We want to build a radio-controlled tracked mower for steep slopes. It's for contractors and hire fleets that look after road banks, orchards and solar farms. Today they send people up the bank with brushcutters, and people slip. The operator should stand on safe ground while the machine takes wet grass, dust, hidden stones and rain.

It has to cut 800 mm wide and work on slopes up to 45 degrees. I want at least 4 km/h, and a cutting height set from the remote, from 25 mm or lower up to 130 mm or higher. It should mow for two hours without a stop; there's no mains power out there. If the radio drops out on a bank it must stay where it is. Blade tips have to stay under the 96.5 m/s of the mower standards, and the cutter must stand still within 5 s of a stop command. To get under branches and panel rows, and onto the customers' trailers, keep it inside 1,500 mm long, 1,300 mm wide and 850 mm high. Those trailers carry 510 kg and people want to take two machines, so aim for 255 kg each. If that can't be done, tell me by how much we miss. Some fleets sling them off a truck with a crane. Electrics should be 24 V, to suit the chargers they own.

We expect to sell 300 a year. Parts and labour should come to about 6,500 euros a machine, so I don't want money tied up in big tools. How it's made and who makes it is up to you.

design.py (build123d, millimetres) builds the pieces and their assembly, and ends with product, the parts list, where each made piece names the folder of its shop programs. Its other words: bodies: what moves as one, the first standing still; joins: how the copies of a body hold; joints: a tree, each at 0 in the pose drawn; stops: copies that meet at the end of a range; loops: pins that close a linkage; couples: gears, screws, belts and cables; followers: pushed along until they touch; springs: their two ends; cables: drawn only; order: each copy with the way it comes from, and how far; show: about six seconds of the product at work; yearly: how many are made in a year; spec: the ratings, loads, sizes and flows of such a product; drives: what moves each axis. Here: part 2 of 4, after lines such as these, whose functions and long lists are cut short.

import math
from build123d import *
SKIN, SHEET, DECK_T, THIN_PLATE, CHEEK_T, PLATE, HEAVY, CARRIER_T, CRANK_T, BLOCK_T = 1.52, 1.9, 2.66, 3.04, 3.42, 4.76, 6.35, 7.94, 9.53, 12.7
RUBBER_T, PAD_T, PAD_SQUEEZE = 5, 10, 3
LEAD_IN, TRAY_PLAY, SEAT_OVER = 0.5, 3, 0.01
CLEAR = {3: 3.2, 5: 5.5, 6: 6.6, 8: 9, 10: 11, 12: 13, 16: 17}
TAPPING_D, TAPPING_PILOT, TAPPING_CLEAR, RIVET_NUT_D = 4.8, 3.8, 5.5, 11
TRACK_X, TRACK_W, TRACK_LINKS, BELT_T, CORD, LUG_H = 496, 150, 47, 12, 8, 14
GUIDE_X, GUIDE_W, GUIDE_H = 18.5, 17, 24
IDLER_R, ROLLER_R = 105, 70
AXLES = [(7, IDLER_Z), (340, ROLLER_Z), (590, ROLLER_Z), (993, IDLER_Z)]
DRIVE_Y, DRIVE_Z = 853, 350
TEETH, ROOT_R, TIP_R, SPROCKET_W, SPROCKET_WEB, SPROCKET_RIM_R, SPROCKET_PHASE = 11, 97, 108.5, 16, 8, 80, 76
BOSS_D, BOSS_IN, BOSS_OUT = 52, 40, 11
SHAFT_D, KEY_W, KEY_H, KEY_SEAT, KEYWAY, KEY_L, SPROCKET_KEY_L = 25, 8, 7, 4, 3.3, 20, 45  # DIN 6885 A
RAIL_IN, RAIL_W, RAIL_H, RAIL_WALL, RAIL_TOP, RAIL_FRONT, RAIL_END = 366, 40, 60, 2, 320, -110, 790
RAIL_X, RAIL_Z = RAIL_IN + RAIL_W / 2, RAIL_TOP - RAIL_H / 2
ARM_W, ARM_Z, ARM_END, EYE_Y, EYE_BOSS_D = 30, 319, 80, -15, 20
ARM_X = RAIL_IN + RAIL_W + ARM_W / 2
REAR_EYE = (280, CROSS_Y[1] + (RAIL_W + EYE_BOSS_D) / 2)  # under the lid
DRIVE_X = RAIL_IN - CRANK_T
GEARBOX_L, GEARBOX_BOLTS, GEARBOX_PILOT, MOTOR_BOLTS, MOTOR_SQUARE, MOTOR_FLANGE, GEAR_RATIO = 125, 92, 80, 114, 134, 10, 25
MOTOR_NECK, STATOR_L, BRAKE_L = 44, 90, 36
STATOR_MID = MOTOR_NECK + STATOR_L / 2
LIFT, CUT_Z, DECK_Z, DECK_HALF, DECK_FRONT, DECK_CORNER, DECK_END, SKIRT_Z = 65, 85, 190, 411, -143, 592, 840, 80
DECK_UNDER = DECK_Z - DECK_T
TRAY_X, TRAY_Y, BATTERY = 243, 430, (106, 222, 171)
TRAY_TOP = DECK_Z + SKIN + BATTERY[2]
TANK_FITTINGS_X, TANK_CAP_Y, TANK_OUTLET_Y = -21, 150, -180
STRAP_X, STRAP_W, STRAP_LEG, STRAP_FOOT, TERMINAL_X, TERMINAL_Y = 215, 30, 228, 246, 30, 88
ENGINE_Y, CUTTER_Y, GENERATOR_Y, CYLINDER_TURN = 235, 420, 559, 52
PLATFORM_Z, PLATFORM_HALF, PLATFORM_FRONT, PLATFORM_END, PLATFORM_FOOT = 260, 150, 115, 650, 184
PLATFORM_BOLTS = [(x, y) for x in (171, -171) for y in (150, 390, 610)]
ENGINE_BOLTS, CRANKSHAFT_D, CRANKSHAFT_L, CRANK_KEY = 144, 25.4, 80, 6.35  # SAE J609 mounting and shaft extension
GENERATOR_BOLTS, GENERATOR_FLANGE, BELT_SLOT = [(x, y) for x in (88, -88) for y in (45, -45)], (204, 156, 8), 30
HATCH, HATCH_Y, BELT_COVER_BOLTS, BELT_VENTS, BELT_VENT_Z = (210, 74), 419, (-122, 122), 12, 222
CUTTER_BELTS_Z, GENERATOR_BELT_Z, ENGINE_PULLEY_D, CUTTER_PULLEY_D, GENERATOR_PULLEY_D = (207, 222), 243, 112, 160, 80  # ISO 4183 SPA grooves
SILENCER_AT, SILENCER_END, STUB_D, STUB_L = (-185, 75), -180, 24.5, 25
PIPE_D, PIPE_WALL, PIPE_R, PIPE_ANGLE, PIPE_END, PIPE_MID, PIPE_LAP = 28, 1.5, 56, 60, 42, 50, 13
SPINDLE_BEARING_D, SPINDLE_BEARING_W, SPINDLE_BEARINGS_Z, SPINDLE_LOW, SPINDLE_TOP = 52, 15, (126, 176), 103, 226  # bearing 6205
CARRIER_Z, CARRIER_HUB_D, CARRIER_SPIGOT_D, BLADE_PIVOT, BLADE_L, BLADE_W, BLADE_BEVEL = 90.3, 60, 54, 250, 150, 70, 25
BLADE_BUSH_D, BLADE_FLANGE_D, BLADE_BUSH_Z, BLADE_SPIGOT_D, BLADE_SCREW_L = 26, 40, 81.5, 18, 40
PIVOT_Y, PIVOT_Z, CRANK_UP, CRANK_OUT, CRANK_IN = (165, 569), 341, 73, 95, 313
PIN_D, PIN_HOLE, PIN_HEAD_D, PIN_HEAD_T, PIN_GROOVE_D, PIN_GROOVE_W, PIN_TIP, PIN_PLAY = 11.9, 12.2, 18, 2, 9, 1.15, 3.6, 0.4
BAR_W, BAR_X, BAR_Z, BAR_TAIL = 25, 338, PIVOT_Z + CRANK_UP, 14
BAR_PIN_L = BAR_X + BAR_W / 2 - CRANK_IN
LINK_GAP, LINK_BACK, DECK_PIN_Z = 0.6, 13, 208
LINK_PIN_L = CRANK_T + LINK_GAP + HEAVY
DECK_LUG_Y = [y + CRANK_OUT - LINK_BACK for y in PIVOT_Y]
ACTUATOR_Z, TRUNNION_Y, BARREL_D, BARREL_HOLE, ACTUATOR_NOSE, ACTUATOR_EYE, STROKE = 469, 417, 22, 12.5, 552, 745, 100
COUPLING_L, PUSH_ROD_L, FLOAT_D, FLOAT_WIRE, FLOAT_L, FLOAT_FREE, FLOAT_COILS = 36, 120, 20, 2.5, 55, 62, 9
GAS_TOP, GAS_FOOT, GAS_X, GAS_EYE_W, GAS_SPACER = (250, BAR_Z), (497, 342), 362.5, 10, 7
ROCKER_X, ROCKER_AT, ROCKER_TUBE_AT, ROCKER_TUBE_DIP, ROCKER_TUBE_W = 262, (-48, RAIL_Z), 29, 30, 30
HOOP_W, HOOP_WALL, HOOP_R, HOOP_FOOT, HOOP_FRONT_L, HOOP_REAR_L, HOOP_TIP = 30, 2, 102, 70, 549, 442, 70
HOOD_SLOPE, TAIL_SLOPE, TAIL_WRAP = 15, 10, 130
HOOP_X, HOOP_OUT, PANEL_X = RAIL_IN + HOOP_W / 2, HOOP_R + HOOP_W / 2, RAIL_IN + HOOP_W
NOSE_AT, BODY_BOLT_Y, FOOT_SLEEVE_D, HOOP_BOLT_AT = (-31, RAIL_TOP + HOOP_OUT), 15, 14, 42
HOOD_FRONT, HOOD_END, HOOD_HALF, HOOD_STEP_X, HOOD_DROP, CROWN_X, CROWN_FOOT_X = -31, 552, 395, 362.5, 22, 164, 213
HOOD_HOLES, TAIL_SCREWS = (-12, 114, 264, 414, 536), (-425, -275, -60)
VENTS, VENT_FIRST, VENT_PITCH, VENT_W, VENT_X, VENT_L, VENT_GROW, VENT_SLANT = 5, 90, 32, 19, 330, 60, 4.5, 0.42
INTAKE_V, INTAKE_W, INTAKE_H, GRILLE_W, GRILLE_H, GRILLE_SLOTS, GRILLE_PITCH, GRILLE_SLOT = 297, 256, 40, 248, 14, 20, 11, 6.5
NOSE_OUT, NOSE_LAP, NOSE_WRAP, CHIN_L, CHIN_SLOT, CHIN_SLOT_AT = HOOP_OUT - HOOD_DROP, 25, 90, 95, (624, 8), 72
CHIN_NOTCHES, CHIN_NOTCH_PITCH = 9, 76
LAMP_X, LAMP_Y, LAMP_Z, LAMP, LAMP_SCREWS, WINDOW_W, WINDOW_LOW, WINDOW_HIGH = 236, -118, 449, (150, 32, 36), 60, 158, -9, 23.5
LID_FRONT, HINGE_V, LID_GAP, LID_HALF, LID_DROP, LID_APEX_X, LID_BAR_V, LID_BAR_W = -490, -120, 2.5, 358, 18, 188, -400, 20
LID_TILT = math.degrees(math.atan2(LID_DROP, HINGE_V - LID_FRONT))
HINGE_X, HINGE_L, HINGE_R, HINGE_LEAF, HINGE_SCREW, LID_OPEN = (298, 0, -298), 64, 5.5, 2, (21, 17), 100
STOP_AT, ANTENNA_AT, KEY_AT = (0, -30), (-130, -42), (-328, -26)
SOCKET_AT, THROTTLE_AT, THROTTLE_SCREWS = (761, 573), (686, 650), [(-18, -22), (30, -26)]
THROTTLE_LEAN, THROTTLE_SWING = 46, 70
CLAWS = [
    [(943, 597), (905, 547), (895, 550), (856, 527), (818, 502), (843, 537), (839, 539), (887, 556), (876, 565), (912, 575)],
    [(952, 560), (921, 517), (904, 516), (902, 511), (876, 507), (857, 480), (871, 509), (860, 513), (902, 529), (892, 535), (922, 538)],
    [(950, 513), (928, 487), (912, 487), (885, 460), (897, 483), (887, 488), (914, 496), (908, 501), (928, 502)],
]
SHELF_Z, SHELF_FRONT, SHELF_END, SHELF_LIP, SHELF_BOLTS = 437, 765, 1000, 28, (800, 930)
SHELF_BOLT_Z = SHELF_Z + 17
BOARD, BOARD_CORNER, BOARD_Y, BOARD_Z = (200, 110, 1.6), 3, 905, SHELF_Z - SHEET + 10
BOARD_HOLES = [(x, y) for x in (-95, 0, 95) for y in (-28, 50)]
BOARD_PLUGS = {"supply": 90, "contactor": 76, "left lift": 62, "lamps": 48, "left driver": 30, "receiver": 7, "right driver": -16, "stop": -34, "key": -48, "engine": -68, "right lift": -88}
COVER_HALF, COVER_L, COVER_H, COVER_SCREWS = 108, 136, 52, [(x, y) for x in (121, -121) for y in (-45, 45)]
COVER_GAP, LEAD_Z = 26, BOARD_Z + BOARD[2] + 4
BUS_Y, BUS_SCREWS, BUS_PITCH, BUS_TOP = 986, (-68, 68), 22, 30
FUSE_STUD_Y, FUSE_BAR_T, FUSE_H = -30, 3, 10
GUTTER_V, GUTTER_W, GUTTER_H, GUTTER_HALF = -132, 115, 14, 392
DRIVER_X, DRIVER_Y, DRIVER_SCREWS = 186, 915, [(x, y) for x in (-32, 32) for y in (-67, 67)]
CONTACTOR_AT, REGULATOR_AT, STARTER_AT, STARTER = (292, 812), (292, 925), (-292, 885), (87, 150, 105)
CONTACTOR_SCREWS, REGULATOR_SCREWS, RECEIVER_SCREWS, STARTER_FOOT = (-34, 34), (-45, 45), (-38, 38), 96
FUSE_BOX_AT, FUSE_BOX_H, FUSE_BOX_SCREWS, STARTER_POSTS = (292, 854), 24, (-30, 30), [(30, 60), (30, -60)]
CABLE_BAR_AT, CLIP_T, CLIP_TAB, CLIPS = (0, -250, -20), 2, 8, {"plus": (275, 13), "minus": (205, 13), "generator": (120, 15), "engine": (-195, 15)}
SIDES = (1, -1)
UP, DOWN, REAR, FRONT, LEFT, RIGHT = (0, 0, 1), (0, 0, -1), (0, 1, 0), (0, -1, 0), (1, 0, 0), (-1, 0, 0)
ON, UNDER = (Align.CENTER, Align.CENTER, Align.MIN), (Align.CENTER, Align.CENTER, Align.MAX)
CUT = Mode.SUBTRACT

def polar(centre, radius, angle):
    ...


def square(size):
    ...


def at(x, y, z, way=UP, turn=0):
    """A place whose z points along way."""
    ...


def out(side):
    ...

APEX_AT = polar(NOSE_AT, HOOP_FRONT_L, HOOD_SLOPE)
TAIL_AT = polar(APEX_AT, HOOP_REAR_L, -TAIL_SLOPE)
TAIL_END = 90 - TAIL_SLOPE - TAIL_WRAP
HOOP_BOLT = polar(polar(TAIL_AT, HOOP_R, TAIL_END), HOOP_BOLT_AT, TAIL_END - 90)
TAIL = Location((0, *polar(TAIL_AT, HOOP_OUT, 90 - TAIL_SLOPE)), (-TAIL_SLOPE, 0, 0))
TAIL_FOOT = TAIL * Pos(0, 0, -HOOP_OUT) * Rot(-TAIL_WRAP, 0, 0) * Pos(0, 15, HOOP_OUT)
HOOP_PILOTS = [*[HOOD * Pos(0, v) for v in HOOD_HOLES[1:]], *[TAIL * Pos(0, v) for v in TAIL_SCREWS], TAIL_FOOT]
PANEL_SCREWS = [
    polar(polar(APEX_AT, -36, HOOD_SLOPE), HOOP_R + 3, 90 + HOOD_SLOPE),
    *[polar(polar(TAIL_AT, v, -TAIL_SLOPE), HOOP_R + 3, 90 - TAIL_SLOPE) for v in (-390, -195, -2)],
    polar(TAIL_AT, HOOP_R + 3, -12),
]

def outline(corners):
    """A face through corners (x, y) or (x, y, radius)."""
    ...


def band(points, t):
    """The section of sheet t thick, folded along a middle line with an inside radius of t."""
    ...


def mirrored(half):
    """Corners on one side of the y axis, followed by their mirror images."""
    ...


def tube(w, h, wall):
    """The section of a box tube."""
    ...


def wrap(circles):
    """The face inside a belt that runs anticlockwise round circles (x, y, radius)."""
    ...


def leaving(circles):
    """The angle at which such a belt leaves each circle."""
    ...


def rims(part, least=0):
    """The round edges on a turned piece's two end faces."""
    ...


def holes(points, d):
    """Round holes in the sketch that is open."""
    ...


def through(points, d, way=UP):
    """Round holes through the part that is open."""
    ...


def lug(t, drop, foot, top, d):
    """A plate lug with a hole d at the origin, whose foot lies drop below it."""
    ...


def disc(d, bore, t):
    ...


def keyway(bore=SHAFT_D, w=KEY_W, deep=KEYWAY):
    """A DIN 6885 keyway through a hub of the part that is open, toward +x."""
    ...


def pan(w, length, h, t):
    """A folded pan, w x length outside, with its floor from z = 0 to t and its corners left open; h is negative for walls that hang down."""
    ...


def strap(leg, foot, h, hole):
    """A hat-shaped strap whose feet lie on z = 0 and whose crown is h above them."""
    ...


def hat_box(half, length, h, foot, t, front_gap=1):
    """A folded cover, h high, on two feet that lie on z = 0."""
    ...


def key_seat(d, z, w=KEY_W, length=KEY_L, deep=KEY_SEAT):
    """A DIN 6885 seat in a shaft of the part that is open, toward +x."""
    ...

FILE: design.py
def pin(grip):
    """A headed pin for an E-clip; its shank points to -z."""
    with BuildPart() as turned:
        Cylinder(PIN_HEAD_D / 2, PIN_HEAD_T, align=ON)
        Cylinder(PIN_D / 2, grip + PIN_PLAY + PIN_TIP, align=UNDER)
        with Locations((0, 0, -grip - PIN_PLAY - PIN_GROOVE_W)):
            add(disc(PIN_HEAD_D, PIN_GROOVE_D, PIN_GROOVE_W), mode=CUT)  # DIN 6799
        chamfer(rims(turned), LEAD_IN)
    return turned.part


def make_link_pin():
    return pin(LINK_PIN_L)


def make_bar_pin():
    return pin(BAR_PIN_L)


def make_lift_bar():
    """The origin is the front pin."""
    span = PIVOT_Y[1] - PIVOT_Y[0]
    with BuildPart() as bar:
        extrude(Plane.XY.offset(BAR_TAIL) * tube(BAR_W, BAR_W, RAIL_WALL), -span - 2 * BAR_TAIL)
        through([(0, 0, 0), (0, 0, -span)], PIN_HOLE, LEFT)
        through([(0, 0, PIVOT_Y[0] - GAS_TOP[0])], RIVET_NUT_D, LEFT)
    return bar.part


def make_trunnion_lug():
    return lug(PLATE, ACTUATOR_Z - BAR_Z + 4, (-25, 25), 22, BARREL_D + 0.3)


def make_barrel_pin():
    half = BAR_W / 2 + PLATE
    with BuildPart() as barrel:
        Cylinder(BARREL_D / 2, 2 * half + 2)
        with Locations((0, 0, half + 0.5)):
            Cylinder(BARREL_D / 2 + 1.5, 3, align=ON)
        chamfer(rims(barrel), LEAD_IN)
        through([(0, 0, 0)], BARREL_HOLE, LEFT)
    return barrel.part


def make_float_spring():
    return disc(FLOAT_D, FLOAT_D - 2 * FLOAT_WIRE, FLOAT_L)


def make_eye_bush():
    with BuildPart() as bush:
        Cylinder(9, GAS_SPACER, align=ON)
        Cylinder(PIN_D / 2, GAS_SPACER + GAS_EYE_W + PIN_PLAY, align=ON)
        Hole(4.2)
        chamfer(rims(bush, 5), 0.3)
    return bush.part


# ---------------------------------------------------------------- Body


def hoop_line(radius):
    """The hoop's line at that radius from the centres of its bends, from the front foot to the rear one."""
    stations = [(NOSE_AT, 270, 90 + HOOD_SLOPE), (APEX_AT, 90 + HOOD_SLOPE, 90 - TAIL_SLOPE), (TAIL_AT, 90 - TAIL_SLOPE, TAIL_END)]
    last, edges = (NOSE_AT[0] + HOOP_FOOT, NOSE_AT[1] - radius), []
    for centre, start, end in stations:
        arc = [polar(centre, radius, a) for a in (start, (start + end) / 2, end)]
        edges += [Edge.make_line(last, arc[0]), Edge.make_three_point_arc(*arc)]
        last = arc[2]
    return edges + [Edge.make_line(last, polar(last, HOOP_TIP, TAIL_END - 90))]


def make_hoop():
    """The origin is on the floor, under y = 0. Its side holes go right through, so left and right are one piece."""
    foot = (0, NOSE_AT[0] + HOOP_FOOT, NOSE_AT[1] - HOOP_R)
    with BuildPart() as hoop:
        sweep(at(*foot, FRONT) * tube(HOOP_W, HOOP_W, HOOP_WALL), Plane.YZ * Wire(hoop_line(HOOP_R)))
        with Locations(*HOOP_PILOTS):
            Hole(TAPPING_PILOT / 2, 2 * HOOP_WALL)
        with Locations((0, BODY_BOLT_Y, foot[2])):
            Hole(FOOT_SLEEVE_D / 2, HOOP_W / 2 + 1)
        through([(0, *p) for p in PANEL_SCREWS], TAPPING_PILOT, LEFT)
        through([(0, *HOOP_BOLT)], RIVET_NUT_D, LEFT)
    return hoop.part


def make_foot_sleeve():
    return disc(FOOT_SLEEVE_D, CLEAR[8], HOOP_W)  # takes the bolt's squeeze


def make_nose():
    """The origin is on the axis of its roll; y runs up the hood's slope. Its notched chin stands on the front cross tube."""
    with BuildPart() as nose:
        with Locations((0, 0, NOSE_OUT)):
            Box(2 * RAIL_IN, NOSE_LAP, SKIN, align=(Align.CENTER, Align.MIN, Align.MAX))
        revolve(nose.faces().sort_by(Axis.Y)[0], Axis.X, NOSE_WRAP)
        with BuildSketch(Plane(Rot(NOSE_WRAP, 0, 0) * Pos(0, 0, NOSE_OUT))):
            Rectangle(2 * RAIL_IN, CHIN_L, align=(Align.CENTER, Align.MAX))
            with Locations((0, -CHIN_SLOT_AT)):
                SlotOverall(*CHIN_SLOT, mode=CUT)
            with Locations((0, -CHIN_L)):
                with GridLocations(CHIN_NOTCH_PITCH, 1, CHIN_NOTCHES, 1):
                    RectangleRounded(8, 10, 2, mode=CUT)
        extrude(amount=-SKIN)
        with BuildSketch(Plane(Rot(180 - HOOD_SLOPE - WINDOW_HIGH, 0, 0))):
            with Locations(*[(s * LAMP_X, NOSE_OUT) for s in SIDES]):
                Rectangle(WINDOW_W, 10)
        revolve(axis=Axis.X, revolution_arc=WINDOW_HIGH - WINDOW_LOW, mode=CUT)
    return nose.part


def make_lamp_bracket():
    """The origin is the middle of the lamp's back; the foot is welded inside the nose."""
    drop = 55
    lean = HOOD_SLOPE + NOSE_WRAP - 90
    chin = polar(NOSE_AT, NOSE_OUT - SKIN, 180 + lean)
    toe = chin[0] + (chin[1] - LAMP_Z + drop + SHEET / 2) * math.tan(math.radians(lean)) - LAMP_Y - LAMP[1]
    with BuildPart() as bracket:
        extrude(Plane.YZ * band([(toe, -drop), (SHEET / 2, -drop), (SHEET / 2, 12)], SHEET), LAMP_SCREWS / 2 + 12, both=True)
        through([(s * LAMP_SCREWS / 2, 0, 0) for s in SIDES], CLEAR[5], REAR)
        through([(0, 0, 0)], 14, REAR)
    return bracket.part


def make_lid_bar():
    with BuildPart() as bar:
        extrude(tube(LID_BAR_W, LID_BAR_W, RAIL_WALL), RAIL_IN, both=True)
    return bar.part


def make_cable_bar():
    """Holds the leads that hang in loops to the deck"""
    with BuildPart() as bar:
        add(make_lid_bar())
        with Locations(*[at(LID_BAR_W / 2, 0, x, LEFT) for x, _ in CLIPS.values()]):
            Hole(TAPPING_PILOT / 2, 2 * RAIL_WALL)
    return bar.part


def make_gutter():
    """Hangs under the lid's hinge gap and slots, and spills at its open ends, outside the electrics shelf"""
    with BuildPart() as gutter:
        extrude(Plane.YZ * band(mirrored([(GUTTER_W / 2, 0), (GUTTER_W / 2, SKIN / 2 - GUTTER_H)]), SKIN), GUTTER_HALF, both=True)
    return gutter.part


def vent(k):
    """The k-th slanted vent in the hood's left wing; the first and the last are rounded off."""
    length, low = VENT_L + k * VENT_GROW, VENT_FIRST + k * VENT_PITCH
    inner, rise, first, last = VENT_X - length, length * VENT_SLANT, k == 0, k == VENTS - 1
    return [(VENT_X, low - 3 * first, 12 if first else 1), (VENT_X, low + VENT_W, 1), (inner - 2 * (not last), low + rise + VENT_W + 10 * last, 16 if last else 1), (inner, low + rise - 9 * first, 1)]


def make_hood():
    """z = 0 lies on the hoops and y runs up the slope. The front hole of each edge strip lies over the hoop's bend and stays empty."""
    top, wing = SKIN / 2, SKIN / 2 - HOOD_DROP
    with BuildPart() as hood:
        section = band(mirrored([(HOOD_HALF, top), (HOOD_STEP_X, top), (HOOD_STEP_X, wing), (CROWN_FOOT_X, wing), (CROWN_X, top)]), SKIN)
        extrude(Plane.XZ.offset(-HOOD_FRONT) * section, HOOD_END - HOOD_FRONT, dir=REAR)
        with BuildSketch():
            for s in SIDES:
                for k in range(VENTS):
                    add(outline([(s * x, y, r) for x, y, r in vent(k)]))
            with Locations((0, INTAKE_V)):
                RectangleRounded(INTAKE_W - 20, INTAKE_W - 20, 10)
        extrude(amount=2 * HOOD_DROP, both=True, mode=CUT)
        through([(s * HOOP_X, v, 0) for s in SIDES for v in HOOD_HOLES], TAPPING_CLEAR)
    return hood.part


def make_hood_filler():
    """Closes the front of the raised centre."""
    slope = HOOD_DROP / (CROWN_FOOT_X - CROWN_X)
    with BuildPart() as filler:
        with BuildSketch(Plane.XZ):
            add(outline(mirrored([(CROWN_FOOT_X - 0.6 - 1.5 / slope, -HOOD_DROP), (CROWN_FOOT_X - 0.6 - 1.5 / slope, 1.5 - HOOD_DROP), (CROWN_X - 0.6, 0)])))
        extrude(amount=-SKIN)
    return filler.part


def make_intake_box():
    with BuildPart() as box:
        add(pan(INTAKE_W, INTAKE_W, SKIN - INTAKE_H, SKIN))
        with BuildSketch():
            RectangleRounded(INTAKE_W - 36, INTAKE_W - 36, 10)
        extrude(amount=SKIN, mode=CUT)
    return box.part


def make_grille():
    with BuildPart() as grille:
        add(pan(GRILLE_W, GRILLE_W, SKIN - GRILLE_H, SKIN))
        with Locations(*[(0, 5 + (k - (GRILLE_SLOTS - 1) / 2) * GRILLE_PITCH, -6) for k in range(GRILLE_SLOTS)]):
            Box(GRILLE_W + 2, GRILLE_SLOT, GRILLE_H, align=ON, mode=CUT)
        with Locations(*[(s * (GRILLE_W / 2 - 10), 0) for s in SIDES]):
            Box(2, GRILLE_W - 10, SKIN, align=ON)  # a web ties the slats together beside each fold
    return grille.part


def make_tail_cover():
    """z = 0 lies on the hoops; its two arms run forward beside the lid, and it is rolled down round the rear."""
    edge = HINGE_V + LID_GAP
    with BuildPart() as tail:
        with BuildSketch():
            add(outline(mirrored([(HOOD_HALF, 0), (HOOD_HALF, LID_FRONT, 2), (LID_HALF + 3, LID_FRONT, 2), (LID_HALF + 3, edge, 2)])))
            holes([(s * HOOP_X, v) for s in SIDES for v in TAIL_SCREWS], TAPPING_CLEAR)
            holes([(x + s * HINGE_SCREW[0], HINGE_V + HINGE_SCREW[1]) for x in HINGE_X for s in SIDES], CLEAR[5])
            for place, d in ((STOP_AT, 22.5), (ANTENNA_AT, CLEAR[8]), (KEY_AT, 19.5)):
                holes([place], d)
        extrude(amount=SKIN)
        revolve(tail.faces().sort_by(Axis.Y)[-1], Axis((0, 0, -HOOP_OUT), (-1, 0, 0)), TAIL_WRAP)
        with Locations(TAIL.inverse() * TAIL_FOOT):
            Box(2 * HOOD_HALF, 30, SKIN, align=ON)
            with Locations(*[(s * HOOP_X, 0) for s in SIDES]):
                Hole(TAPPING_CLEAR / 2, 2 * SKIN)
    return tail.part


def lid_block(under):
    """A block whose top is the lid's upper face, or the face that lies so far under it."""
    front, notch = LID_FRONT - HINGE_V, 60
    with BuildPart() as block:
        with BuildSketch(Plane.XY.offset(-under)):
            add(outline(mirrored([(LID_HALF, front, 3), (LID_HALF, -LID_GAP, 3), (LID_APEX_X + 7, -LID_GAP), (LID_APEX_X + 7, -notch), (LID_APEX_X - 7, -notch), (LID_APEX_X - 7, -LID_GAP)])))
        extrude(amount=under - 2 * LID_DROP)
        for s in SIDES:
            apex = Vector(s * LID_APEX_X, 0, 0)
            facet = (Vector(s * CROWN_X, front, 0) - apex).cross(Vector(s * CROWN_FOOT_X, front, -LID_DROP) - apex) * s
            room = Solid.make_box(500, 900, 80, Plane((s * 250 - 250, -600, -40)))
            for plane in (Plane(apex, z_dir=facet), Plane(Rot(LID_TILT, 0, 0))):
                room = room.split(plane.offset(-under), Keep.TOP)
            add(room, mode=CUT)
        for x, radius in ((CROWN_X, 2 * SKIN - under), (CROWN_FOOT_X, SKIN + under)):
            fillet([e for e in block.edges() if e.length > 250 and abs(abs(e.center().X) - (x + LID_APEX_X) / 2) < 6], radius)
    return block.part


def make_lid():
    """The origin is on its upper face, under the hinge pins. The raised centre runs out toward them in two relief slots."""
    with BuildPart() as lid:
        add(lid_block(0))
        add(lid_block(SKIN), mode=CUT)
        with Locations(*[Rot(LID_TILT * bool(x), 0, 0) * Pos(x + s * HINGE_SCREW[0], -HINGE_SCREW[1]) for x in HINGE_X for s in SIDES]):
            Hole(CLEAR[5] / 2)
    return lid.part


def side_panel(controls):
    """The origin is on the floor, under y = 0."""
    top, low = polar(polar(APEX_AT, -85, HOOD_SLOPE), HOOP_OUT, 90 + HOOD_SLOPE), RAIL_TOP + 10
    rim = hoop_line(HOOP_OUT)
    with BuildPart() as panel:
        with BuildSketch(Plane.YZ):
            with BuildLine():
                Line(top, rim[3] @ 0)
                add(rim[3:])
                Polyline(rim[-1] @ 1, (DRIVE_Y + 65, low), (575, low))
                ThreePointArc((575, low), (500, 515), top)
            make_face()
            with Locations((DRIVE_Y, low)):
                SlotCenterToCenter(2 * (DRIVE_Z - low), GEARBOX_PILOT + 10, rotation=90, mode=CUT)
            for claw in CLAWS:
                add(outline(claw), mode=CUT)
            holes(PANEL_SCREWS, TAPPING_CLEAR)
            if controls:
                holes([SOCKET_AT], 19.5)
                holes([(THROTTLE_AT[0] + y, THROTTLE_AT[1] + z) for y, z in THROTTLE_SCREWS], TAPPING_PILOT)
        extrude(amount=SKIN / 2, both=True)
    return panel.part


def make_left_panel():
    return side_panel(True)


def make_right_panel():
    return side_panel(False)


# ---------------------------------------------------------------- Electrics shelf


def shelf_screws():
    """Where tapping screws go into the shelf."""
    return [
        *[(x, BOARD_Y + y, SKIN) for x, y in COVER_SCREWS],
        *[(s * DRIVER_X + x, DRIVER_Y + y, 4) for s in SIDES for x, y in DRIVER_SCREWS],
        *[(CONTACTOR_AT[0] + x, CONTACTOR_AT[1], 4) for x in CONTACTOR_SCREWS],
        *[(FUSE_BOX_AT[0] + x, FUSE_BOX_AT[1], 4) for x in FUSE_BOX_SCREWS],
        *[(REGULATOR_AT[0], REGULATOR_AT[1] + y, 4) for y in REGULATOR_SCREWS],
        *[(STARTER_AT[0], STARTER_AT[1] + e * STARTER_FOOT, SHEET) for e in SIDES],
        *[(x, BUS_Y, 4) for x in BUS_SCREWS],
    ]


def make_shelf():
    """The origin is on its top face, over y = 0."""
    mid, half = -SHEET / 2, DRIVE_X - SHEET / 2
    with BuildPart() as shelf:
        extrude(Plane.XZ.offset(-(SHELF_FRONT + SHELF_END) / 2) * band(mirrored([(half, SHELF_LIP), (half, mid)]), SHEET), (SHELF_END - SHELF_FRONT) / 2 - 4, both=True)
        extrude(Plane.YZ * band([(SHELF_FRONT, -22), (SHELF_FRONT, mid), (SHELF_END, mid), (SHELF_END, -22)], SHEET), half - 4, both=True)
        through([(x, y, 0) for x, y, _ in shelf_screws()], TAPPING_PILOT)
        through([(x, BOARD_Y + y, 0) for x, y in BOARD_HOLES], 4.2)
        through([(0, y, SHELF_BOLT_Z - SHELF_Z) for y in SHELF_BOLTS], CLEAR[6], LEFT)
    return shelf.part


def make_board():
    with BuildPart() as board:
        with BuildSketch():
            RectangleRounded(*BOARD[:2], BOARD_CORNER)
            holes(BOARD_HOLES, CLEAR[3])
        extrude(amount=BOARD[2])
    return board.part


def make_board_cover():
    """Its front wall stops short, and the leads pass under it through the seal."""
    with BuildPart() as cover:
        add(hat_box(COVER_HALF, COVER_L, COVER_H, 22, SKIN, COVER_GAP))
        through([(x, y, 0) for x, y in COVER_SCREWS], TAPPING_CLEAR)
        through([(x, 0, 0) for x in RECEIVER_SCREWS], TAPPING_PILOT)
    return cover.part


def make_cover_seal():
    """A rubber comb that is pushed down over the board's leads. The origin is on the shelf."""
    leads = [(x, LEAD_Z - SHELF_Z) for x in BOARD_PLUGS.values()]
    with BuildPart() as seal:
        with BuildSketch(Plane.XZ):
            Rectangle(2 * COVER_HALF, COVER_GAP + 18, align=(Align.CENTER, Align.MIN))
            with Locations(*leads):
                Rectangle(2, COVER_GAP, align=(Align.CENTER, Align.MAX), mode=CUT)
            holes(leads, 8)
        extrude(amount=RUBBER_T)
    return seal.part


def make_starter_tray():
    return pan(STARTER[0] + 2 * SKIN + TRAY_PLAY, STARTER[1] + 2 * SKIN + TRAY_PLAY, 16, SKIN)


def make_starter_strap():
    return strap(STARTER[1] / 2 + 5, STARTER_FOOT, SKIN + STARTER[2] + PAD_T - PAD_SQUEEZE, TAPPING_CLEAR)


def make_starter_pad():
    with BuildPart() as pad:
        Box(STRAP_W, STARTER[1] - 20, PAD_T, align=UNDER)
    return pad.part


# ---------------------------------------------------------------- Standard parts

FLATS = {5: 8, 6: 10, 8: 13, 10: 16, 11.11: 16, 12: 18, 16: 24, 19: 24, 22: 28}
HEAD = {6: 4, 8: 5.3, 10: 6.4, 11.11: 7}
NUT = {5: 6.2, 6: 7, 8: 9.2, 10: 11.4, 12: 14.4}
WASHER = {8: (16, 8.4, 1.6), 12: (24, 13, 2.5)}


def hexagon(d, h):
    with BuildPart() as prism:
        with BuildSketch():
            RegularPolygon(FLATS[d] / 2, 6, major_radius=False)
        extrude(amount=h)
        with BuildSketch(Plane.XZ):
            add(outline([(0, 0), (FLATS[d], 0), (FLATS[d], h - FLATS[d] * 0.29), (FLATS[d] * 0.48, h), (0, h)]) if h > FLATS[d] * 0.3 else outline([(0, 0), (FLATS[d], 0), (FLATS[d], h), (0, h)]))
        revolve(axis=Axis.Z, mode=Mode.INTERSECT)
    return prism.part


def make_bolt(d, length):
    with BuildPart() as bolt:
        add(hexagon(d, HEAD[d]))
        Cylinder(d / 2, length, align=UNDER)
    return bolt.part


def make_crank_bolt():
    with BuildPart() as bolt:
        Cylinder(18, 3, align=ON)
        with Locations((0, 0, 3)):
            add(hexagon(11.11, HEAD[11.11]))
        Cylinder(11.11 / 2, 25.4, align=UNDER)
    return bolt.part


def make_nut(d, h=None):
    with BuildPart() as nut:
        add(hexagon(d, h or NUT[d]))
        Hole(d / 2)
    return nut.part


def make_pan_screw(d, length, head_d, head_h):
    with BuildPart() as screw:
        Cylinder(head_d / 2, head_h, align=ON)
        fillet(screw.edges().sort_by(Axis.Z)[-1], head_h * 0.6)
        Cylinder(d / 2, length, align=UNDER)
        with Locations(at(0, 0, head_h), at(0, 0, head_h, UP, 90)):
            Box(head_d / 2, d / 5, head_h / 2, align=UNDER, mode=CUT)
    return screw.part


def make_blade_screw():
    with BuildPart() as screw:
        Cone(5, 11.2, 6.2, align=UNDER)
        Cylinder(5, BLADE_SCREW_L, align=UNDER)
        with BuildSketch():
            RegularPolygon(3, 6, major_radius=False)
        extrude(amount=-4.4, mode=CUT)
    return screw.part


def make_rod(d, length):
    with BuildPart() as rod:
        Cylinder(d / 2, length, align=UNDER)
    return rod.part

def make_clip(d, bore, t, gap):
    """An E-clip or a circlip, open toward +x."""
    with BuildPart() as clip:
        add(disc(d, bore, t))
        Box(d, gap, 2 * t + 1, align=(Align.MIN, Align.CENTER, Align.CENTER), mode=CUT)
    return clip.part


def make_key(w, h, length):
    """It stands on the floor of its seat, toward +x, and lies along z."""
    with BuildPart() as key:
        with BuildSketch(Plane((0, 0, 0), x_dir=UP, z_dir=(1, 0, 0))):
            SlotOverall(length, w)
        extrude(amount=h)
    return key.part


def make_eye_bolt():
    with BuildPart() as eye:
        Cone(15, 12, 11, align=ON)
        Cylinder(6, 20.5, align=UNDER)
        with Locations(at(0, 0, 37, LEFT)):
            Torus(21, 6)
        with Locations((0, 0, 11)):
            Cone(12, 5, 8, align=ON)
    return eye.part


def clip_centre(bore):
    return (CLIP_TAB + bore / 2 + CLIP_T, 0, bore / 2 + CLIP_T)


def make_cable_clip(bore):
    """A P-clip. The origin is under its screw, and the leads run along y."""
    with BuildPart() as clip:
        with Locations((-7, 0, 0)):
            Box(clip_centre(bore)[0] + 7, 12, CLIP_T, align=(Align.MIN, Align.CENTER, Align.MIN))
        with Locations(at(*clip_centre(bore), REAR) * Pos(0, -0.1)):
            Cylinder(bore / 2 + CLIP_T - 0.2, 12)
        through([clip_centre(bore)], bore, REAR)
        Hole(TAPPING_CLEAR / 2)
    return clip.part


def make_pipe_clamp():
    """A stepped band: it grips the pipe above z = 0, and the silencer's stub below."""
    with BuildPart() as clamp:
        Cylinder(PIPE_D / 2 + 1.5, 22)
        with Locations((0, PIPE_D / 2 + 4)):
            Box(22, 9, 10)
        Hole(STUB_D / 2)
        Cylinder(PIPE_D / 2, 11, align=ON, mode=CUT)
    return clamp.part


def make_lid_buffer():
    with BuildPart() as buffer:
        Cylinder(6, 3, align=UNDER)
    return buffer.part


def make_tube_plug(w):
    with BuildPart() as plug:
        with BuildSketch():
            RectangleRounded(w, w, RAIL_WALL + 1.5)
        extrude(amount=3)
        extrude(tube(w - 2 * RAIL_WALL, w - 2 * RAIL_WALL, 1.5), -12)
    return plug.part


# ---------------------------------------------------------------- Bought units


def track_wheels(more=0):
    return [(DRIVE_Y, DRIVE_Z, ROOT_R + more), (*AXLES[0], IDLER_R + more), (*AXLES[3], IDLER_R + more)]


def track_place(link):
    """The place of a link on the track's inner face, z outward. Link 0 lies on a sprocket tooth."""
    wheels, angles, runs = track_wheels(), leaving(track_wheels()), []
    for one, after, start, end in zip(wheels, wheels[1:] + wheels[:1], angles[-1:] + angles, angles):
        runs.append((one, start, math.radians((end - start) % 360) * (one[2] + CORD), math.dist(polar(one, one[2], end), polar(after, after[2], end))))
    loop = sum(arc + line for _, _, arc, line in runs)
    left = (link * loop / TRACK_LINKS + math.radians(SPROCKET_PHASE - angles[-1]) * (ROOT_R + CORD)) % loop
    for one, start, arc, line in runs:
        if left <= arc + line:
            angle = start + math.degrees(min(left, arc) / (one[2] + CORD))
            return Location((0, *polar(polar(one, one[2], angle), max(left - arc, 0), angle + 90)), (angle - 90, 0, 0))
        left -= arc + line


def make_track():
    """The origin is on the floor, under y = 0."""
    foot = [(12, -4), (19, -21), (33, -21), (38, -6), (52, 5), (70, 5), (70, 25), (45, 25), (12, 7)]
    treads = [Solid.extrude_taper(Plane.XY.offset(BELT_T - 3) * outline([(s * x, y - 3) for x, y in foot]), (0, 0, LUG_H + 3), 17) for s in SIDES]
    guide = Solid.extrude_taper(Plane((0, 0, 2), x_dir=(1, 0, 0), z_dir=DOWN) * outline(mirrored([(GUIDE_W / 2, -12), (GUIDE_W / 2, 12)])), (0, 0, -GUIDE_H - 2), 11)
    links = range(TRACK_LINKS)
    with BuildPart() as track:
        extrude(Plane.YZ * wrap(track_wheels(BELT_T)), TRACK_W / 2, both=True)
        extrude(Plane.YZ * wrap(track_wheels(BELT_T + 2.5)), 11, both=True)
        extrude(Plane.YZ * wrap(track_wheels()), TRACK_W, both=True, mode=CUT)
        add([track_place(k + shift) * tread for k in links for shift, tread in zip((0.25, 0.75), treads)] + [track_place(k + 0.5) * Pos(s * GUIDE_X, 0, 0) * guide for k in links for s in SIDES])
        with Locations(*[track_place(k) * Pos(0, 0, 4.5) for k in links]):
            Box(SPROCKET_W + 2, 30, 15, mode=CUT)
        split(bisect_by=Plane.XY.offset(0.01), keep=Keep.TOP)
    return track.part


OUTPUT_SEAT = TRACK_X - BOSS_IN - DRIVE_X
OUTPUT_END = TRACK_X + BOSS_OUT - 1 - DRIVE_X


def make_gearbox():
    """z = 0 is the flange's face; the output points to +z."""
    with BuildPart() as case:
        with BuildSketch():
            RectangleRounded(126, 126, 16)
        extrude(amount=-20)
        with BuildSketch(Plane.XY.offset(-20)):
            RectangleRounded(118, 118, 26)
        extrude(amount=36 - GEARBOX_L, taper=3)
        with BuildSketch(Plane.XY.offset(-GEARBOX_L)):
            RectangleRounded(MOTOR_SQUARE, MOTOR_SQUARE, 10)
        extrude(amount=16)
        with BuildSketch(Plane.XZ):
            add(outline([(0, 0), (GEARBOX_PILOT / 2, 0), (GEARBOX_PILOT / 2, 8), (36, 10), (30, OUTPUT_SEAT - 6, 3), (0, OUTPUT_SEAT - 6)]))
        revolve(axis=Axis.Z)
        Hole(16.05)
        with Locations(*square(GEARBOX_BOLTS)):
            Hole(5, 20)
        with Locations(*[(x, y, -GEARBOX_L) for x, y in square(MOTOR_BOLTS)]):
            Hole(4, 14)
    return case.part


def make_gearbox_output():
    with BuildPart() as shaft:
        with Locations((0, 0, -70)):
            Cylinder(16, 70 + OUTPUT_SEAT, align=ON)
        Cylinder(SHAFT_D / 2 - 0.015, OUTPUT_END, align=ON)
        key_seat(SHAFT_D, (OUTPUT_SEAT + OUTPUT_END) / 2, length=SPROCKET_KEY_L)
        with Locations((0, 0, OUTPUT_END)):
            Hole(5, 24)
    return shaft.part


def make_gearbox_input():
    with BuildPart() as sleeve:
        with Locations((0, 0, -GEARBOX_L + 1)):
            Cylinder(16, GEARBOX_L - 71.1, align=ON)
            Box(12, 12, 30, align=ON, mode=CUT)
    return sleeve.part


def make_drive_motor():
    """z = 0 is the flange's face. Flange, neck, ribbed stator and brake follow toward -z."""
    back = MOTOR_NECK + STATOR_L
    with BuildPart() as motor:
        with BuildSketch():
            RectangleRounded(MOTOR_SQUARE, MOTOR_SQUARE, 10)
            holes(square(MOTOR_BOLTS), CLEAR[8])
        extrude(amount=-MOTOR_FLANGE)
        with BuildSketch(Plane.XZ):
            add(outline([(0, -MOTOR_FLANGE), (36, -MOTOR_FLANGE), (36, -MOTOR_NECK), (70, -MOTOR_NECK, 6), (70, -back, 6), (50, -back), (50, -back - BRAKE_L, 5), (0, -back - BRAKE_L)]))
        revolve(axis=Axis.Z)
        with Locations((0, 0, -STATOR_MID)):
            with PolarLocations(70, 18, 10):
                Box(8, 8, STATOR_L - 26, mode=CUT)
        with Locations((-72, 0, -STATOR_MID)):
            Box(26, 44, 44)
        Hole(10.05, 140)
    return motor.part


def make_drive_rotor():
    with BuildPart() as rotor:
        Cylinder(10, 139.9, align=UNDER)
        Box(12, 12, 31, align=ON)
    return rotor.part


CYLINDER = Rot(0, 0, CYLINDER_TURN)
STARTER_MOTOR, OIL_CAP = (-105, 100), (165, 205, 222)


def make_engine():
    """z = 0 is the mounting face: sump, crankcase, finned cylinder, valve cover, starter and oil filler."""
    with BuildPart() as engine:
        Cylinder(122, 24, align=ON)
        with BuildSketch(Plane(CYLINDER * Pos(0, 0, 24))):
            RectangleRounded(236, 250, 70)
        extrude(amount=140)
        with Locations(CYLINDER * at(0, -120, 104, FRONT)):
            Box(96, 96, 146, align=ON)
            with Locations(*[(0, 0, 12 + 13 * k) for k in range(9)]):
                Box(128, 118, 4)
        with BuildSketch(Plane(CYLINDER * at(0, -262, 104, FRONT))):
            RectangleRounded(112, 108, 14)
        extrude(amount=8)
        with BuildSketch(Plane(CYLINDER * at(0, -270, 104, FRONT))):
            RectangleRounded(96, 92, 16)
        extrude(amount=22, taper=12)
        with Locations(*[CYLINDER * at(x, -270, 104 + z, FRONT) for x, z in square(94)]):
            Cylinder(5, 6, align=ON)
        with Locations((*STARTER_MOTOR, 40)):
            Cylinder(33, 124, align=ON)
        filler = Vector(OIL_CAP) - Vector(70, 85, 70)
        with Locations(Location(Plane((70, 85, 70), z_dir=filler))):
            Cylinder(11, filler.length, align=ON)
        Hole(CRANKSHAFT_D / 2 + 4.05)
        with Locations(*square(ENGINE_BOLTS)):
            Hole(4, 22)
    return engine.part


def make_engine_cowl():
    """The fan housing and the air filter."""
    with BuildPart() as cowl:
        with BuildSketch(Plane.XZ):
            add(outline([(CRANKSHAFT_D / 2 + 4.05, 164), (165, 164), (162, 222, 25), (112, 265, 30), (CRANKSHAFT_D / 2 + 4.05, 265)]))
        revolve(axis=Axis.Z)
        with BuildSketch(Plane(CYLINDER * Pos(0, -175, 164))):
            RectangleRounded(136, 160, 30)
        extrude(amount=48, taper=10)
        with BuildSketch(Plane(CYLINDER * Pos(-108, -170, 96))):
            RectangleRounded(76, 80, 18)
        extrude(amount=104)
    return cowl.part


def make_silencer():
    with BuildPart() as silencer:
        with Locations(at(SILENCER_END + 95, *SILENCER_AT, LEFT)):
            Cylinder(44, 190)
        fillet(silencer.edges().filter_by(GeomType.CIRCLE), 10)
        with Locations(at(SILENCER_END, *SILENCER_AT, RIGHT)):
            Cylinder(STUB_D / 2, STUB_L, align=ON)
            Cylinder(STUB_D / 2 - PIPE_WALL, STUB_L, align=ON, mode=CUT)
        with Locations(at(-30, *SILENCER_AT, REAR)):
            Cylinder(15, 90, align=ON)
        add(make_engine(), mode=CUT)
    return silencer.part


def make_oil_cap():
    with BuildPart() as cap:
        with Locations(Location(Plane(OIL_CAP, z_dir=Vector(OIL_CAP) - Vector(70, 85, 70)))):
            Cylinder(22, 14, align=ON)
            Box(40, 7, 24, align=ON)
    return cap.part


ENGINE_PULLEY_TOP = GENERATOR_BELT_Z + 10
ENGINE_KEY_Z = ENGINE_PULLEY_TOP - PLATFORM_Z - 19


def make_crankshaft():
    """With the flywheel's rotating screen."""
    with BuildPart() as shaft:
        with Locations((0, 0, ENGINE_PULLEY_TOP - PLATFORM_Z)):
            Cylinder(CRANKSHAFT_D / 2 + 4, 266 + PLATFORM_Z - ENGINE_PULLEY_TOP, align=ON)
        Cylinder(CRANKSHAFT_D / 2 - 0.015, CRANKSHAFT_L, align=UNDER)
        with Locations((0, 0, 266)):
            Cone(85, 72, 16, align=ON)
        with Locations((0, 0, 282)):
            with PolarLocations(48, 16):
                Box(40, 7, 8, mode=CUT)
        key_seat(CRANKSHAFT_D, ENGINE_KEY_Z, CRANK_KEY, 32, CRANK_KEY / 2 + 0.4)
        with Locations((0, 0, -CRANKSHAFT_L)):
            Hole(11.11 / 2, 28)
    return shaft.part


def wedge(d, z, deep):
    """The corners of an SPA wedge on datum diameter d, from below to above."""
    top, half = d / 2 + 2.75, 6.35
    narrow = half - deep * math.tan(math.radians(17))
    return [(top, z - half), (top - deep, z - narrow), (top - deep, z + narrow), (top, z + half)]


def grooves(d, *heights):
    corners = [corner for z in heights for corner in wedge(d, z, 13.75)]
    return [(corners[0][0], heights[0] - 10), *corners, (corners[0][0], heights[-1] + 10)]


def make_engine_pulley():
    """The origin is on the mounting face of the engine."""
    heights, seat = [z - PLATFORM_Z for z in (*CUTTER_BELTS_Z, GENERATOR_BELT_Z)], -CRANKSHAFT_L - 1
    with BuildPart() as pulley:
        with BuildSketch(Plane.XZ):
            add(outline([(CRANKSHAFT_D / 2, seat), (21, seat), (21, heights[0] - 10), *grooves(ENGINE_PULLEY_D, *heights), (CRANKSHAFT_D / 2, heights[-1] + 10)]))
        revolve(axis=Axis.Z)
        keyway(CRANKSHAFT_D, CRANK_KEY, CRANK_KEY / 2)
    return pulley.part


def make_cutter_pulley():
    """The origin is the hub's face on the upper bearing."""
    base = SPINDLE_BEARINGS_Z[1] + SPINDLE_BEARING_W
    low, high = (z - base for z in CUTTER_BELTS_Z)
    z, top = (low + high) / 2, SPINDLE_TOP + 1 - base
    with BuildPart() as pulley:
        with BuildSketch(Plane.XZ):
            add(outline([(SHAFT_D / 2, 0), (16.7, 0), (16.7, 7), (24, 7), (24, z - 3), (65, z - 3), (65, low - 10), *grooves(CUTTER_PULLEY_D, low, high), (65, high + 10), (65, z + 3), (24, z + 3), (24, top), (SHAFT_D / 2, top)]))
        revolve(axis=Axis.Z)
        keyway()
    return pulley.part


def v_belt(span, first, second):
    """An XPA belt round two datum diameters, the first at the origin and the second along y."""
    with BuildPart() as belt:
        with BuildSketch(Plane.YZ):
            add(outline([(-r, z) for r, z in wedge(first, 0, 10)]))
        sweep(path=wrap([(0, 0, first / 2), (0, span, second / 2)]).outer_wire())
    return belt.part


def make_cutter_belt():
    return v_belt(CUTTER_Y - ENGINE_Y, ENGINE_PULLEY_D, CUTTER_PULLEY_D)


def make_generator_belt():
    return v_belt(GENERATOR_Y - ENGINE_Y, ENGINE_PULLEY_D, GENERATOR_PULLEY_D)


def make_generator():
    """It slides on its slotted flange to tension its belt."""
    with BuildPart() as generator:
        with BuildSketch():
            RectangleRounded(*GENERATOR_FLANGE[:2], 12)
            with Locations(*GENERATOR_BOLTS):
                SlotCenterToCenter(BELT_SLOT, CLEAR[8], rotation=90, mode=CUT)
        extrude(amount=GENERATOR_FLANGE[2])
        with BuildSketch(Plane.XZ):
            add(outline([(0, 0), (76, 0), (76, 112, 12), (30, 124), (0, 124)]))
        revolve(axis=Axis.Z)
        with Locations((0, 0, 62)):
            with PolarLocations(76, 18):
                Box(8, 9, 56, mode=CUT)
        with Locations((0, 48, 122)):
            Box(44, 30, 24)
        Hole(10.05, 110)
    return generator.part


def make_generator_rotor():
    """Sold with its pulley."""
    z = GENERATOR_BELT_Z - PLATFORM_Z
    with BuildPart() as rotor:
        with BuildSketch(Plane.XZ):
            add(outline([(0, z - 10), *grooves(GENERATOR_PULLEY_D, z), (10, z + 10), (10, 109.9), (0, 109.9)]))
        revolve(axis=Axis.Z)
    return rotor.part


def block(w, length, h, radius):
    with BuildPart() as case:
        with BuildSketch():
            RectangleRounded(w, length, radius)
        extrude(amount=h)
    return case.part


def make_battery():
    with BuildPart() as battery:
        add(block(*BATTERY, 6))
        fillet(battery.edges().group_by(Axis.Z)[0], 3)
        with Locations(*[(TERMINAL_X, e * TERMINAL_Y, BATTERY[2]) for e in SIDES]):
            Cylinder(9, 5, align=ON)
            with Locations((0, 0, 5)):
                Hole(3, 12)
    return battery.part


def make_main_fuse():
    """It conducts from its lower face to its upper one."""
    with BuildPart() as fuse:
        add(block(21, 21, FUSE_H, 2))
        Hole(CLEAR[8] / 2)
    return fuse.part


def make_fuse_holder():
    """A copper bar from the battery's post to the fuse's lower face. The M8 stud is moulded into the plastic foot and touches no live metal, so the lug on top is fed through the fuse alone."""
    with BuildPart() as holder:
        with Locations((0, FUSE_STUD_Y / 2)):
            add(block(20, 20 - FUSE_STUD_Y, FUSE_BAR_T, 4))
        with Locations((0, FUSE_STUD_Y, FUSE_BAR_T)):
            Box(26, 26, FUSE_BAR_T + 4.5, align=UNDER)
            Cylinder(4, FUSE_H + 14, align=ON)
        through([(0, 0, 0)], CLEAR[6])
    return holder.part


def make_fuse_nut():
    """Its flange is an insulator."""
    with BuildPart() as nut:
        Cylinder(9, 3, align=ON)
        add(hexagon(8, 11))
        Hole(4)
    return nut.part


def make_fuel_tank():
    """The cap is sealed. The tank breathes through the float valve in the middle of its top, which shuts when fuel reaches it; a weighted pick-up follows the fuel on a slope."""
    with BuildPart() as tank:
        Box(BATTERY[0] + TRAY_PLAY - 0.6, 2 * BATTERY[1] + TRAY_PLAY - 0.6, BATTERY[2], align=ON)
        fillet(tank.edges(), 10)
        with Locations((TANK_FITTINGS_X, TANK_CAP_Y, BATTERY[2])):
            Cylinder(19, 14, align=ON)
            with Locations((0, 0, 14)):
                Cylinder(25, 20, align=ON)
        with Locations(*[(TANK_FITTINGS_X, y, BATTERY[2]) for y in (TANK_OUTLET_Y, 0)]):
            Cylinder(4, 14, align=ON)
        with Locations((TANK_FITTINGS_X, 0, BATTERY[2])):
            Cylinder(13, 6, align=ON)
    return tank.part


def make_actuator():
    """The origin is the rear eye; the rod comes out toward -y, under the motor."""
    nose = ACTUATOR_NOSE - ACTUATOR_EYE
    with BuildPart() as actuator:
        with BuildSketch(Plane.XZ.offset(26)):
            with Locations((0, 22)):
                RectangleRounded(46, 88, 18)
        extrude(amount=30)
        with BuildSketch(Plane.XZ.offset(56)):
            RectangleRounded(36, 38, 7)
        extrude(amount=-nose - 56)
        with Locations(at(0, -56, 43, FRONT)):
            Cylinder(22, -nose - 64, align=ON)
            Cylinder(7, -nose - 60, align=ON)
        with Locations((0, -8, 0)):
            Box(BAR_PIN_L - 2 * PLATE - 1, 40, 24)
        through([(0, 0, 0)], PIN_HOLE, LEFT)
        with Locations(at(0, nose, 0, FRONT)):
            Hole(10.05, -nose - 27)
    return actuator.part


COUPLING_END = TRUNNION_Y + BARREL_D / 2 + COUPLING_L


def make_actuator_rod():
    """z = 0 is the shoulder behind its M12 stud."""
    with BuildPart() as rod:
        Cylinder(10, ACTUATOR_EYE - 27 - COUPLING_END - STROKE / 2 - 1, align=UNDER)
        Cylinder(6, 16, align=ON)
    return rod.part


def gas_eye():
    with BuildPart() as eye:
        with Locations(at(0, 0, 0, LEFT)):
            Cylinder(10, GAS_EYE_W)
            Hole(6.05)
    return eye.part


def make_gas_spring():
    with BuildPart() as cylinder:
        add(gas_eye())
        with Locations((0, 0, 8)):
            Cylinder(4, 10, align=ON)
        with Locations((0, 0, 18)):
            Cylinder(9, 158, align=ON)
        with Locations((0, 0, 176)):
            Hole(4.05, 150)
    return cylinder.part


def make_gas_rod():
    with BuildPart() as rod:
        add(gas_eye())
        with Locations((0, 0, -8)):
            Cylinder(4, 150, align=UNDER)
    return rod.part


def make_lamp():
    """y = 0 is its back."""
    w, deep, h = LAMP
    with BuildPart() as lamp:
        with BuildSketch(Plane.XZ):
            RectangleRounded(w, h, 5)
        extrude(amount=deep)
        with BuildSketch(Plane.XZ.offset(deep)):
            RectangleRounded(w - 7, h - 7, 3)
        extrude(amount=-4, mode=CUT)
        with Locations(*[(9 * k, -10, s * h / 2) for k in range(-7, 8) for s in SIDES]):
            Box(5, 20, 8, mode=CUT)
        with Locations(*[at(s * LAMP_SCREWS / 2, 0, 0, REAR) for s in SIDES]):
            Hole(2.5, 11)
    return lamp.part


def make_lamp_lens():
    """Two reflectors, each a plain tapered recess."""
    w, deep, h = LAMP
    with BuildPart() as lens:
        with BuildSketch(Plane.XZ.offset(deep - 4)):
            RectangleRounded(w - 7, h - 7, 3)
        extrude(amount=4)
        with BuildSketch(Plane.XZ.offset(deep)):
            with Locations(*[(s * 34, 0) for s in SIDES]):
                Rectangle(34, 20)
        extrude(amount=-2.5, taper=55, mode=CUT)
    return lens.part


def hinge_leaf(way, knuckles):
    """The origin is on the pin."""
    with BuildPart() as leaf:
        with Locations((0, way * (HINGE_R + 10.5), -HINGE_R)):
            Box(HINGE_L, 20, HINGE_LEAF, align=ON)
        for x, length in knuckles:
            with Locations(at(x, 0, 0, LEFT)):
                Cylinder(HINGE_R, length)
            with Locations((x, way * 4, -HINGE_R)):
                Box(length, 6, HINGE_LEAF + 1, align=ON)
        through([(s * HINGE_SCREW[0], way * HINGE_SCREW[1], 0) for s in SIDES], TAPPING_CLEAR)
    return leaf.part


def make_fixed_leaf():
    with BuildPart() as leaf:
        add(hinge_leaf(1, [(s * HINGE_L * 3 / 8, HINGE_L / 4) for s in SIDES]))
        with Locations(at(0, 0, 0, LEFT)):
            Cylinder(2.5, HINGE_L)
    return leaf.part


def make_moving_leaf():
    """Its spur meets the fixed leaf when the lid stands open."""
    with BuildPart() as leaf:
        add(hinge_leaf(-1, [(0, HINGE_L / 2 - 0.4)]))
        with Locations(Rot(LID_OPEN, 0, 0) * Pos(0, 5, HINGE_LEAF - HINGE_R)):
            Box(8, 6, 3, align=ON)
        through([(0, 0, 0)], 5.04, LEFT)
    return leaf.part


def make_stop_switch():
    with BuildPart() as switch:
        Cylinder(30, 1.5, align=ON)
        Cylinder(15, 15, align=ON)
        Cylinder(11, 48, align=UNDER)  # 22 mm panel unit
    return switch.part


def make_stop_button():
    with BuildPart() as button:
        with BuildSketch(Plane.XZ):
            add(outline([(0, 15), (14, 15), (14, 21), (19, 22), (19, 29, 3), (0, 30)]))
        revolve(axis=Axis.Z)
    return button.part


def make_antenna():
    with BuildPart() as antenna:
        Cone(6, 5, 58, align=ON)
        fillet(antenna.edges().sort_by(Axis.Z)[-1], 3)
        Cylinder(8, 5, align=ON)
        Cylinder(4, 14, align=UNDER)
    return antenna.part


def make_key_switch():
    with BuildPart() as switch:
        Cylinder(14, 5, align=ON)
        Cylinder(9.5, 40, align=UNDER)
        with Locations(at(-12, 0, 18, RIGHT)):
            Cylinder(15, 14, align=ON)
            with Locations((0, 0, 14)):
                Hole(12.5, 11)
    return switch.part


def make_ignition_key():
    with BuildPart() as key:
        with Locations((0, 0, 5)):
            Cylinder(8, 3, align=ON)
        with BuildSketch(Plane.XZ):
            add(outline(mirrored([(4, 8), (4, 13), (10, 17, 3), (10, 31, 6)])))
            holes([(0, 25)], 5)
        extrude(amount=1, both=True)
    return key.part


def make_charge_socket():
    with BuildPart() as socket:
        Cylinder(15, 3, align=ON)
        Cylinder(11, 15, align=ON)
        fillet(socket.edges().sort_by(Axis.Z)[-1], 2)
        Cylinder(9.5, 22, align=UNDER)
    return socket.part


def make_throttle_bracket():
    """x = 0 lies on the panel; the origin is the lever's pivot."""
    with BuildPart() as bracket:
        with BuildSketch(Plane.YZ):
            add(outline([(-36, -30, 3), (44, -36, 3), (44, 12, 3), (-36, 22, 3)]))
            holes(THROTTLE_SCREWS, TAPPING_CLEAR)
        extrude(amount=2)
        with Locations(at(2, 0, 0, LEFT)):
            Cylinder(11, 6, align=ON)
            Cylinder(4, 12, align=ON)
        with Locations(at(11.05, 0, 0, LEFT)):
            Cylinder(8, 4, align=ON)
        with Locations(*[at(2, *polar(polar((0, 0), 16, angle), 7, angle + side), LEFT) for angle, side in ((THROTTLE_LEAN, -90), (THROTTLE_LEAN + THROTTLE_SWING, 90))]):
            Cylinder(2.5, 9, align=ON)
        with Locations((2, -33, -6)):
            Box(14, 6, 12, align=(Align.MIN, Align.CENTER, Align.CENTER))
    return bracket.part


def make_throttle_lever():
    with BuildPart() as lever:
        with BuildSketch(Plane.YZ.offset(8)):
            with Locations(polar((0, 0), 23, THROTTLE_LEAN)):
                SlotOverall(88, 9, THROTTLE_LEAN)
            Circle(11)
            holes([(0, 0)], 8.1)
        extrude(amount=3)
    return lever.part


def make_throttle_knob():
    with BuildPart() as knob:
        with Locations(Pos(2, *polar((0, 0), 70, THROTTLE_LEAN)) * Rot(-15, 0, 0)):
            Cylinder(22, 22)
            fillet(knob.edges().filter_by(GeomType.CIRCLE), 9)
            with PolarLocations(22, 18):
                Box(10, 3, 12, align=UNDER, mode=CUT)
        add(make_throttle_lever(), mode=CUT)
    return knob.part


def footed(w, length, h, screws):
    """A potted or cased unit on a flange 4 thick."""
    with BuildPart() as unit:
        add(block(w, length, h, 4))
        add(block(max(w, *(2 * abs(x) + 16 for x, _ in screws)), max(length, *(2 * abs(y) + 16 for _, y in screws)), 4, 3))
        through([(x, y, 0) for x, y in screws], TAPPING_CLEAR)
    return unit.part


def make_motor_driver():
    """Supply and motor terminals stand along the front of its top, fins behind them."""
    with BuildPart() as driver:
        add(footed(92, 118, 44, DRIVER_SCREWS))
        with Locations(*[(10 * k, 20, 44) for k in range(-4, 5)]):
            Box(5, 80, 20, mode=CUT)
        with Locations(*[(18 * k, -45, 44) for k in range(-2, 3)]):
            Cylinder(5, 6, align=ON)
    return driver.part


def make_contactor():
    with BuildPart() as contactor:
        add(footed(50, 50, 58, [(x, 0) for x in CONTACTOR_SCREWS]))
        with Locations(*[(s * 14, 0, 58) for s in SIDES]):
            Cylinder(6, 12, align=ON)
    return contactor.part


def make_regulator():
    with BuildPart() as regulator:
        add(footed(84, 74, 34, [(0, y) for y in REGULATOR_SCREWS]))
        with Locations(*[(10 * k, 0, 34) for k in range(-3, 4)]):
            Box(5, 80, 20, mode=CUT)
    return regulator.part


def make_fuse_box():
    return footed(44, 26, FUSE_BOX_H, [(x, 0) for x in FUSE_BOX_SCREWS])


def make_bus_bar():
    """Five M8 studs on a copper bar in an insulating base."""
    with BuildPart() as bus:
        add(block(2 * BUS_SCREWS[1] + 16, 20, 4, 3))
        through([(x, 0, 0) for x in BUS_SCREWS], TAPPING_CLEAR)
        add(block(5 * BUS_PITCH, 18, 14, 4))
        with GridLocations(BUS_PITCH, 1, 5, 1):
            Cylinder(4, BUS_TOP, align=ON)
        with BuildSketch():
            with GridLocations(BUS_PITCH, 1, 5, 1):
                RegularPolygon(FLATS[8] / 2, 6, major_radius=False)
        extrude(amount=BUS_TOP - 5)
    return bus.part


def make_receiver():
    return footed(60, 40, 20, [(x, 0) for x in RECEIVER_SCREWS])


def make_starter_battery():
    with BuildPart() as battery:
        add(block(*STARTER, 5))
        fillet(battery.edges().group_by(Axis.Z)[0], 3)
        with Locations(*[(x, y, STARTER[2]) for x, y in STARTER_POSTS]):
            Box(12, 12, 8, align=ON)
            with Locations((0, 0, 8)):
                Hole(3, 12)
    return battery.part


# ---------------------------------------------------------------- Assembly; the left side's copies come first


def placed(piece, places):
    return [place * piece for place in places]


def across(x, y, z, way=1):
    """A place on each side, with z pointing outward (1) or inward (-1)."""
    return [at(s * x, y, z, out(s * way)) for s in SIDES]


def paired(x, points, way=0):
    """Places at each (y, z) on the left, then on the right: upright, or with z pointing outward (1) or inward (-1)."""
    return [at(s * x, y, z, out(s * way)) if way else Pos(s * x, y, z) for s in SIDES for y, z in points]


def on_beams(y, z, way=UP):
    return [at(s * TRACK_X, y, z, way) for s in SIDES]


def on_axles(offset, axles=AXLES):
    """Places at that offset to each side of each wheel unit, pointing away from its middle."""
    return [at(s * TRACK_X + e * offset, y, z, out(e)) for s in SIDES for y, z in axles for e in SIDES]


FLIP = Rot(180, 0, 0)
DRIVES = across(DRIVE_X, DRIVE_Y, DRIVE_Z)
OUTPUTS = [place * Rot(0, 0, s * SPROCKET_PHASE) for place, s in zip(DRIVES, SIDES)]
MOTORS = [place * Pos(0, 0, -GEARBOX_L) for place in DRIVES]
ENGINE, GENERATOR, CUTTER = Pos(0, ENGINE_Y, PLATFORM_Z), Pos(0, GENERATOR_Y, PLATFORM_Z), Pos(0, CUTTER_Y, 0)
GENERATOR_SLOTS = [GENERATOR * Pos(x, y, GENERATOR_FLANGE[2]) for x, y in GENERATOR_BOLTS]
PLATFORM_SLOTS = [Pos(x, y, DECK_Z + DECK_T) for x, y in PLATFORM_BOLTS]
BELT_COVER, PULLEY_PAN = Pos(0, HATCH_Y, PLATFORM_Z), at(0, ENGINE_Y, DECK_UNDER, DOWN)
TAIL_PIPE = ENGINE * Pos(SILENCER_END - STUB_L + PIPE_LAP, *SILENCER_AT) * Rot(0, 0, 180)
EYE_PLACES = paired(ARM_X, [(EYE_Y, ARM_Z + ARM_W / 2)]) + paired(REAR_EYE[0], [(REAR_EYE[1], RAIL_TOP)])
SHAFT_ENDS = [place * Pos(0, 0, OUTPUT_END + 1) for place in DRIVES] + [CUTTER * at(0, 0, SPINDLE_LOW - 1, DOWN), CUTTER * at(0, 0, SPINDLE_TOP + 1)]
BLADES = [CUTTER * Rot(0, 0, turn) * Pos(BLADE_PIVOT, 0, 0) for turn in (0, 180)]
STRAP_FEET = [(s * STRAP_X, TRAY_Y + e * STRAP_FOOT) for s in SIDES for e in SIDES]
TERMINALS = [(TRAY_X + TERMINAL_X, TRAY_Y + b * BATTERY[1] / 2 + e * TERMINAL_Y, TRAY_TOP + 5) for b in (-1, 1) for e in (-1, 1)]
PIVOTS = [(y, PIVOT_Z) for y in PIVOT_Y]
BAR_PINS = [(y, BAR_Z) for y in PIVOT_Y]
LINK_PINS = [(y + CRANK_OUT, PIVOT_Z) for y in PIVOT_Y] + [(y, DECK_PIN_Z) for y in DECK_LUG_Y]
CRANK_X, LINK_X = CRANK_IN + CRANK_T / 2, CRANK_IN - LINK_GAP - HEAVY / 2
ROCKER_PINS = [ROCKER_AT, (ROCKER_AT[0] + CRANK_OUT, RAIL_Z), (ROCKER_AT[0] + CRANK_OUT - LINK_BACK, DECK_PIN_Z)]
SHORT_LINK_X = ROCKER_X + CRANK_T / 2 + LINK_GAP + HEAVY / 2
LINK_PIN_PLACES = paired(CRANK_IN + CRANK_T, LINK_PINS, 1) + paired(ROCKER_X - CRANK_T / 2, ROCKER_PINS, -1)
BAR_PIN_PLACES = paired(BAR_X + BAR_W / 2, BAR_PINS, 1)
ACTUATOR_PIN_PLACES = across(BAR_X + BAR_PIN_L / 2, ACTUATOR_EYE, ACTUATOR_Z)
GAS_LUG_X = GAS_X + GAS_EYE_W / 2 + GAS_SPACER
EYES = across(BAR_X + BAR_W / 2, *GAS_TOP) + across(GAS_LUG_X, *GAS_FOOT, -1)
EYE_END = GAS_SPACER + GAS_EYE_W + PIN_PLAY
FLOAT_Y = TRUNNION_Y - BARREL_D / 2
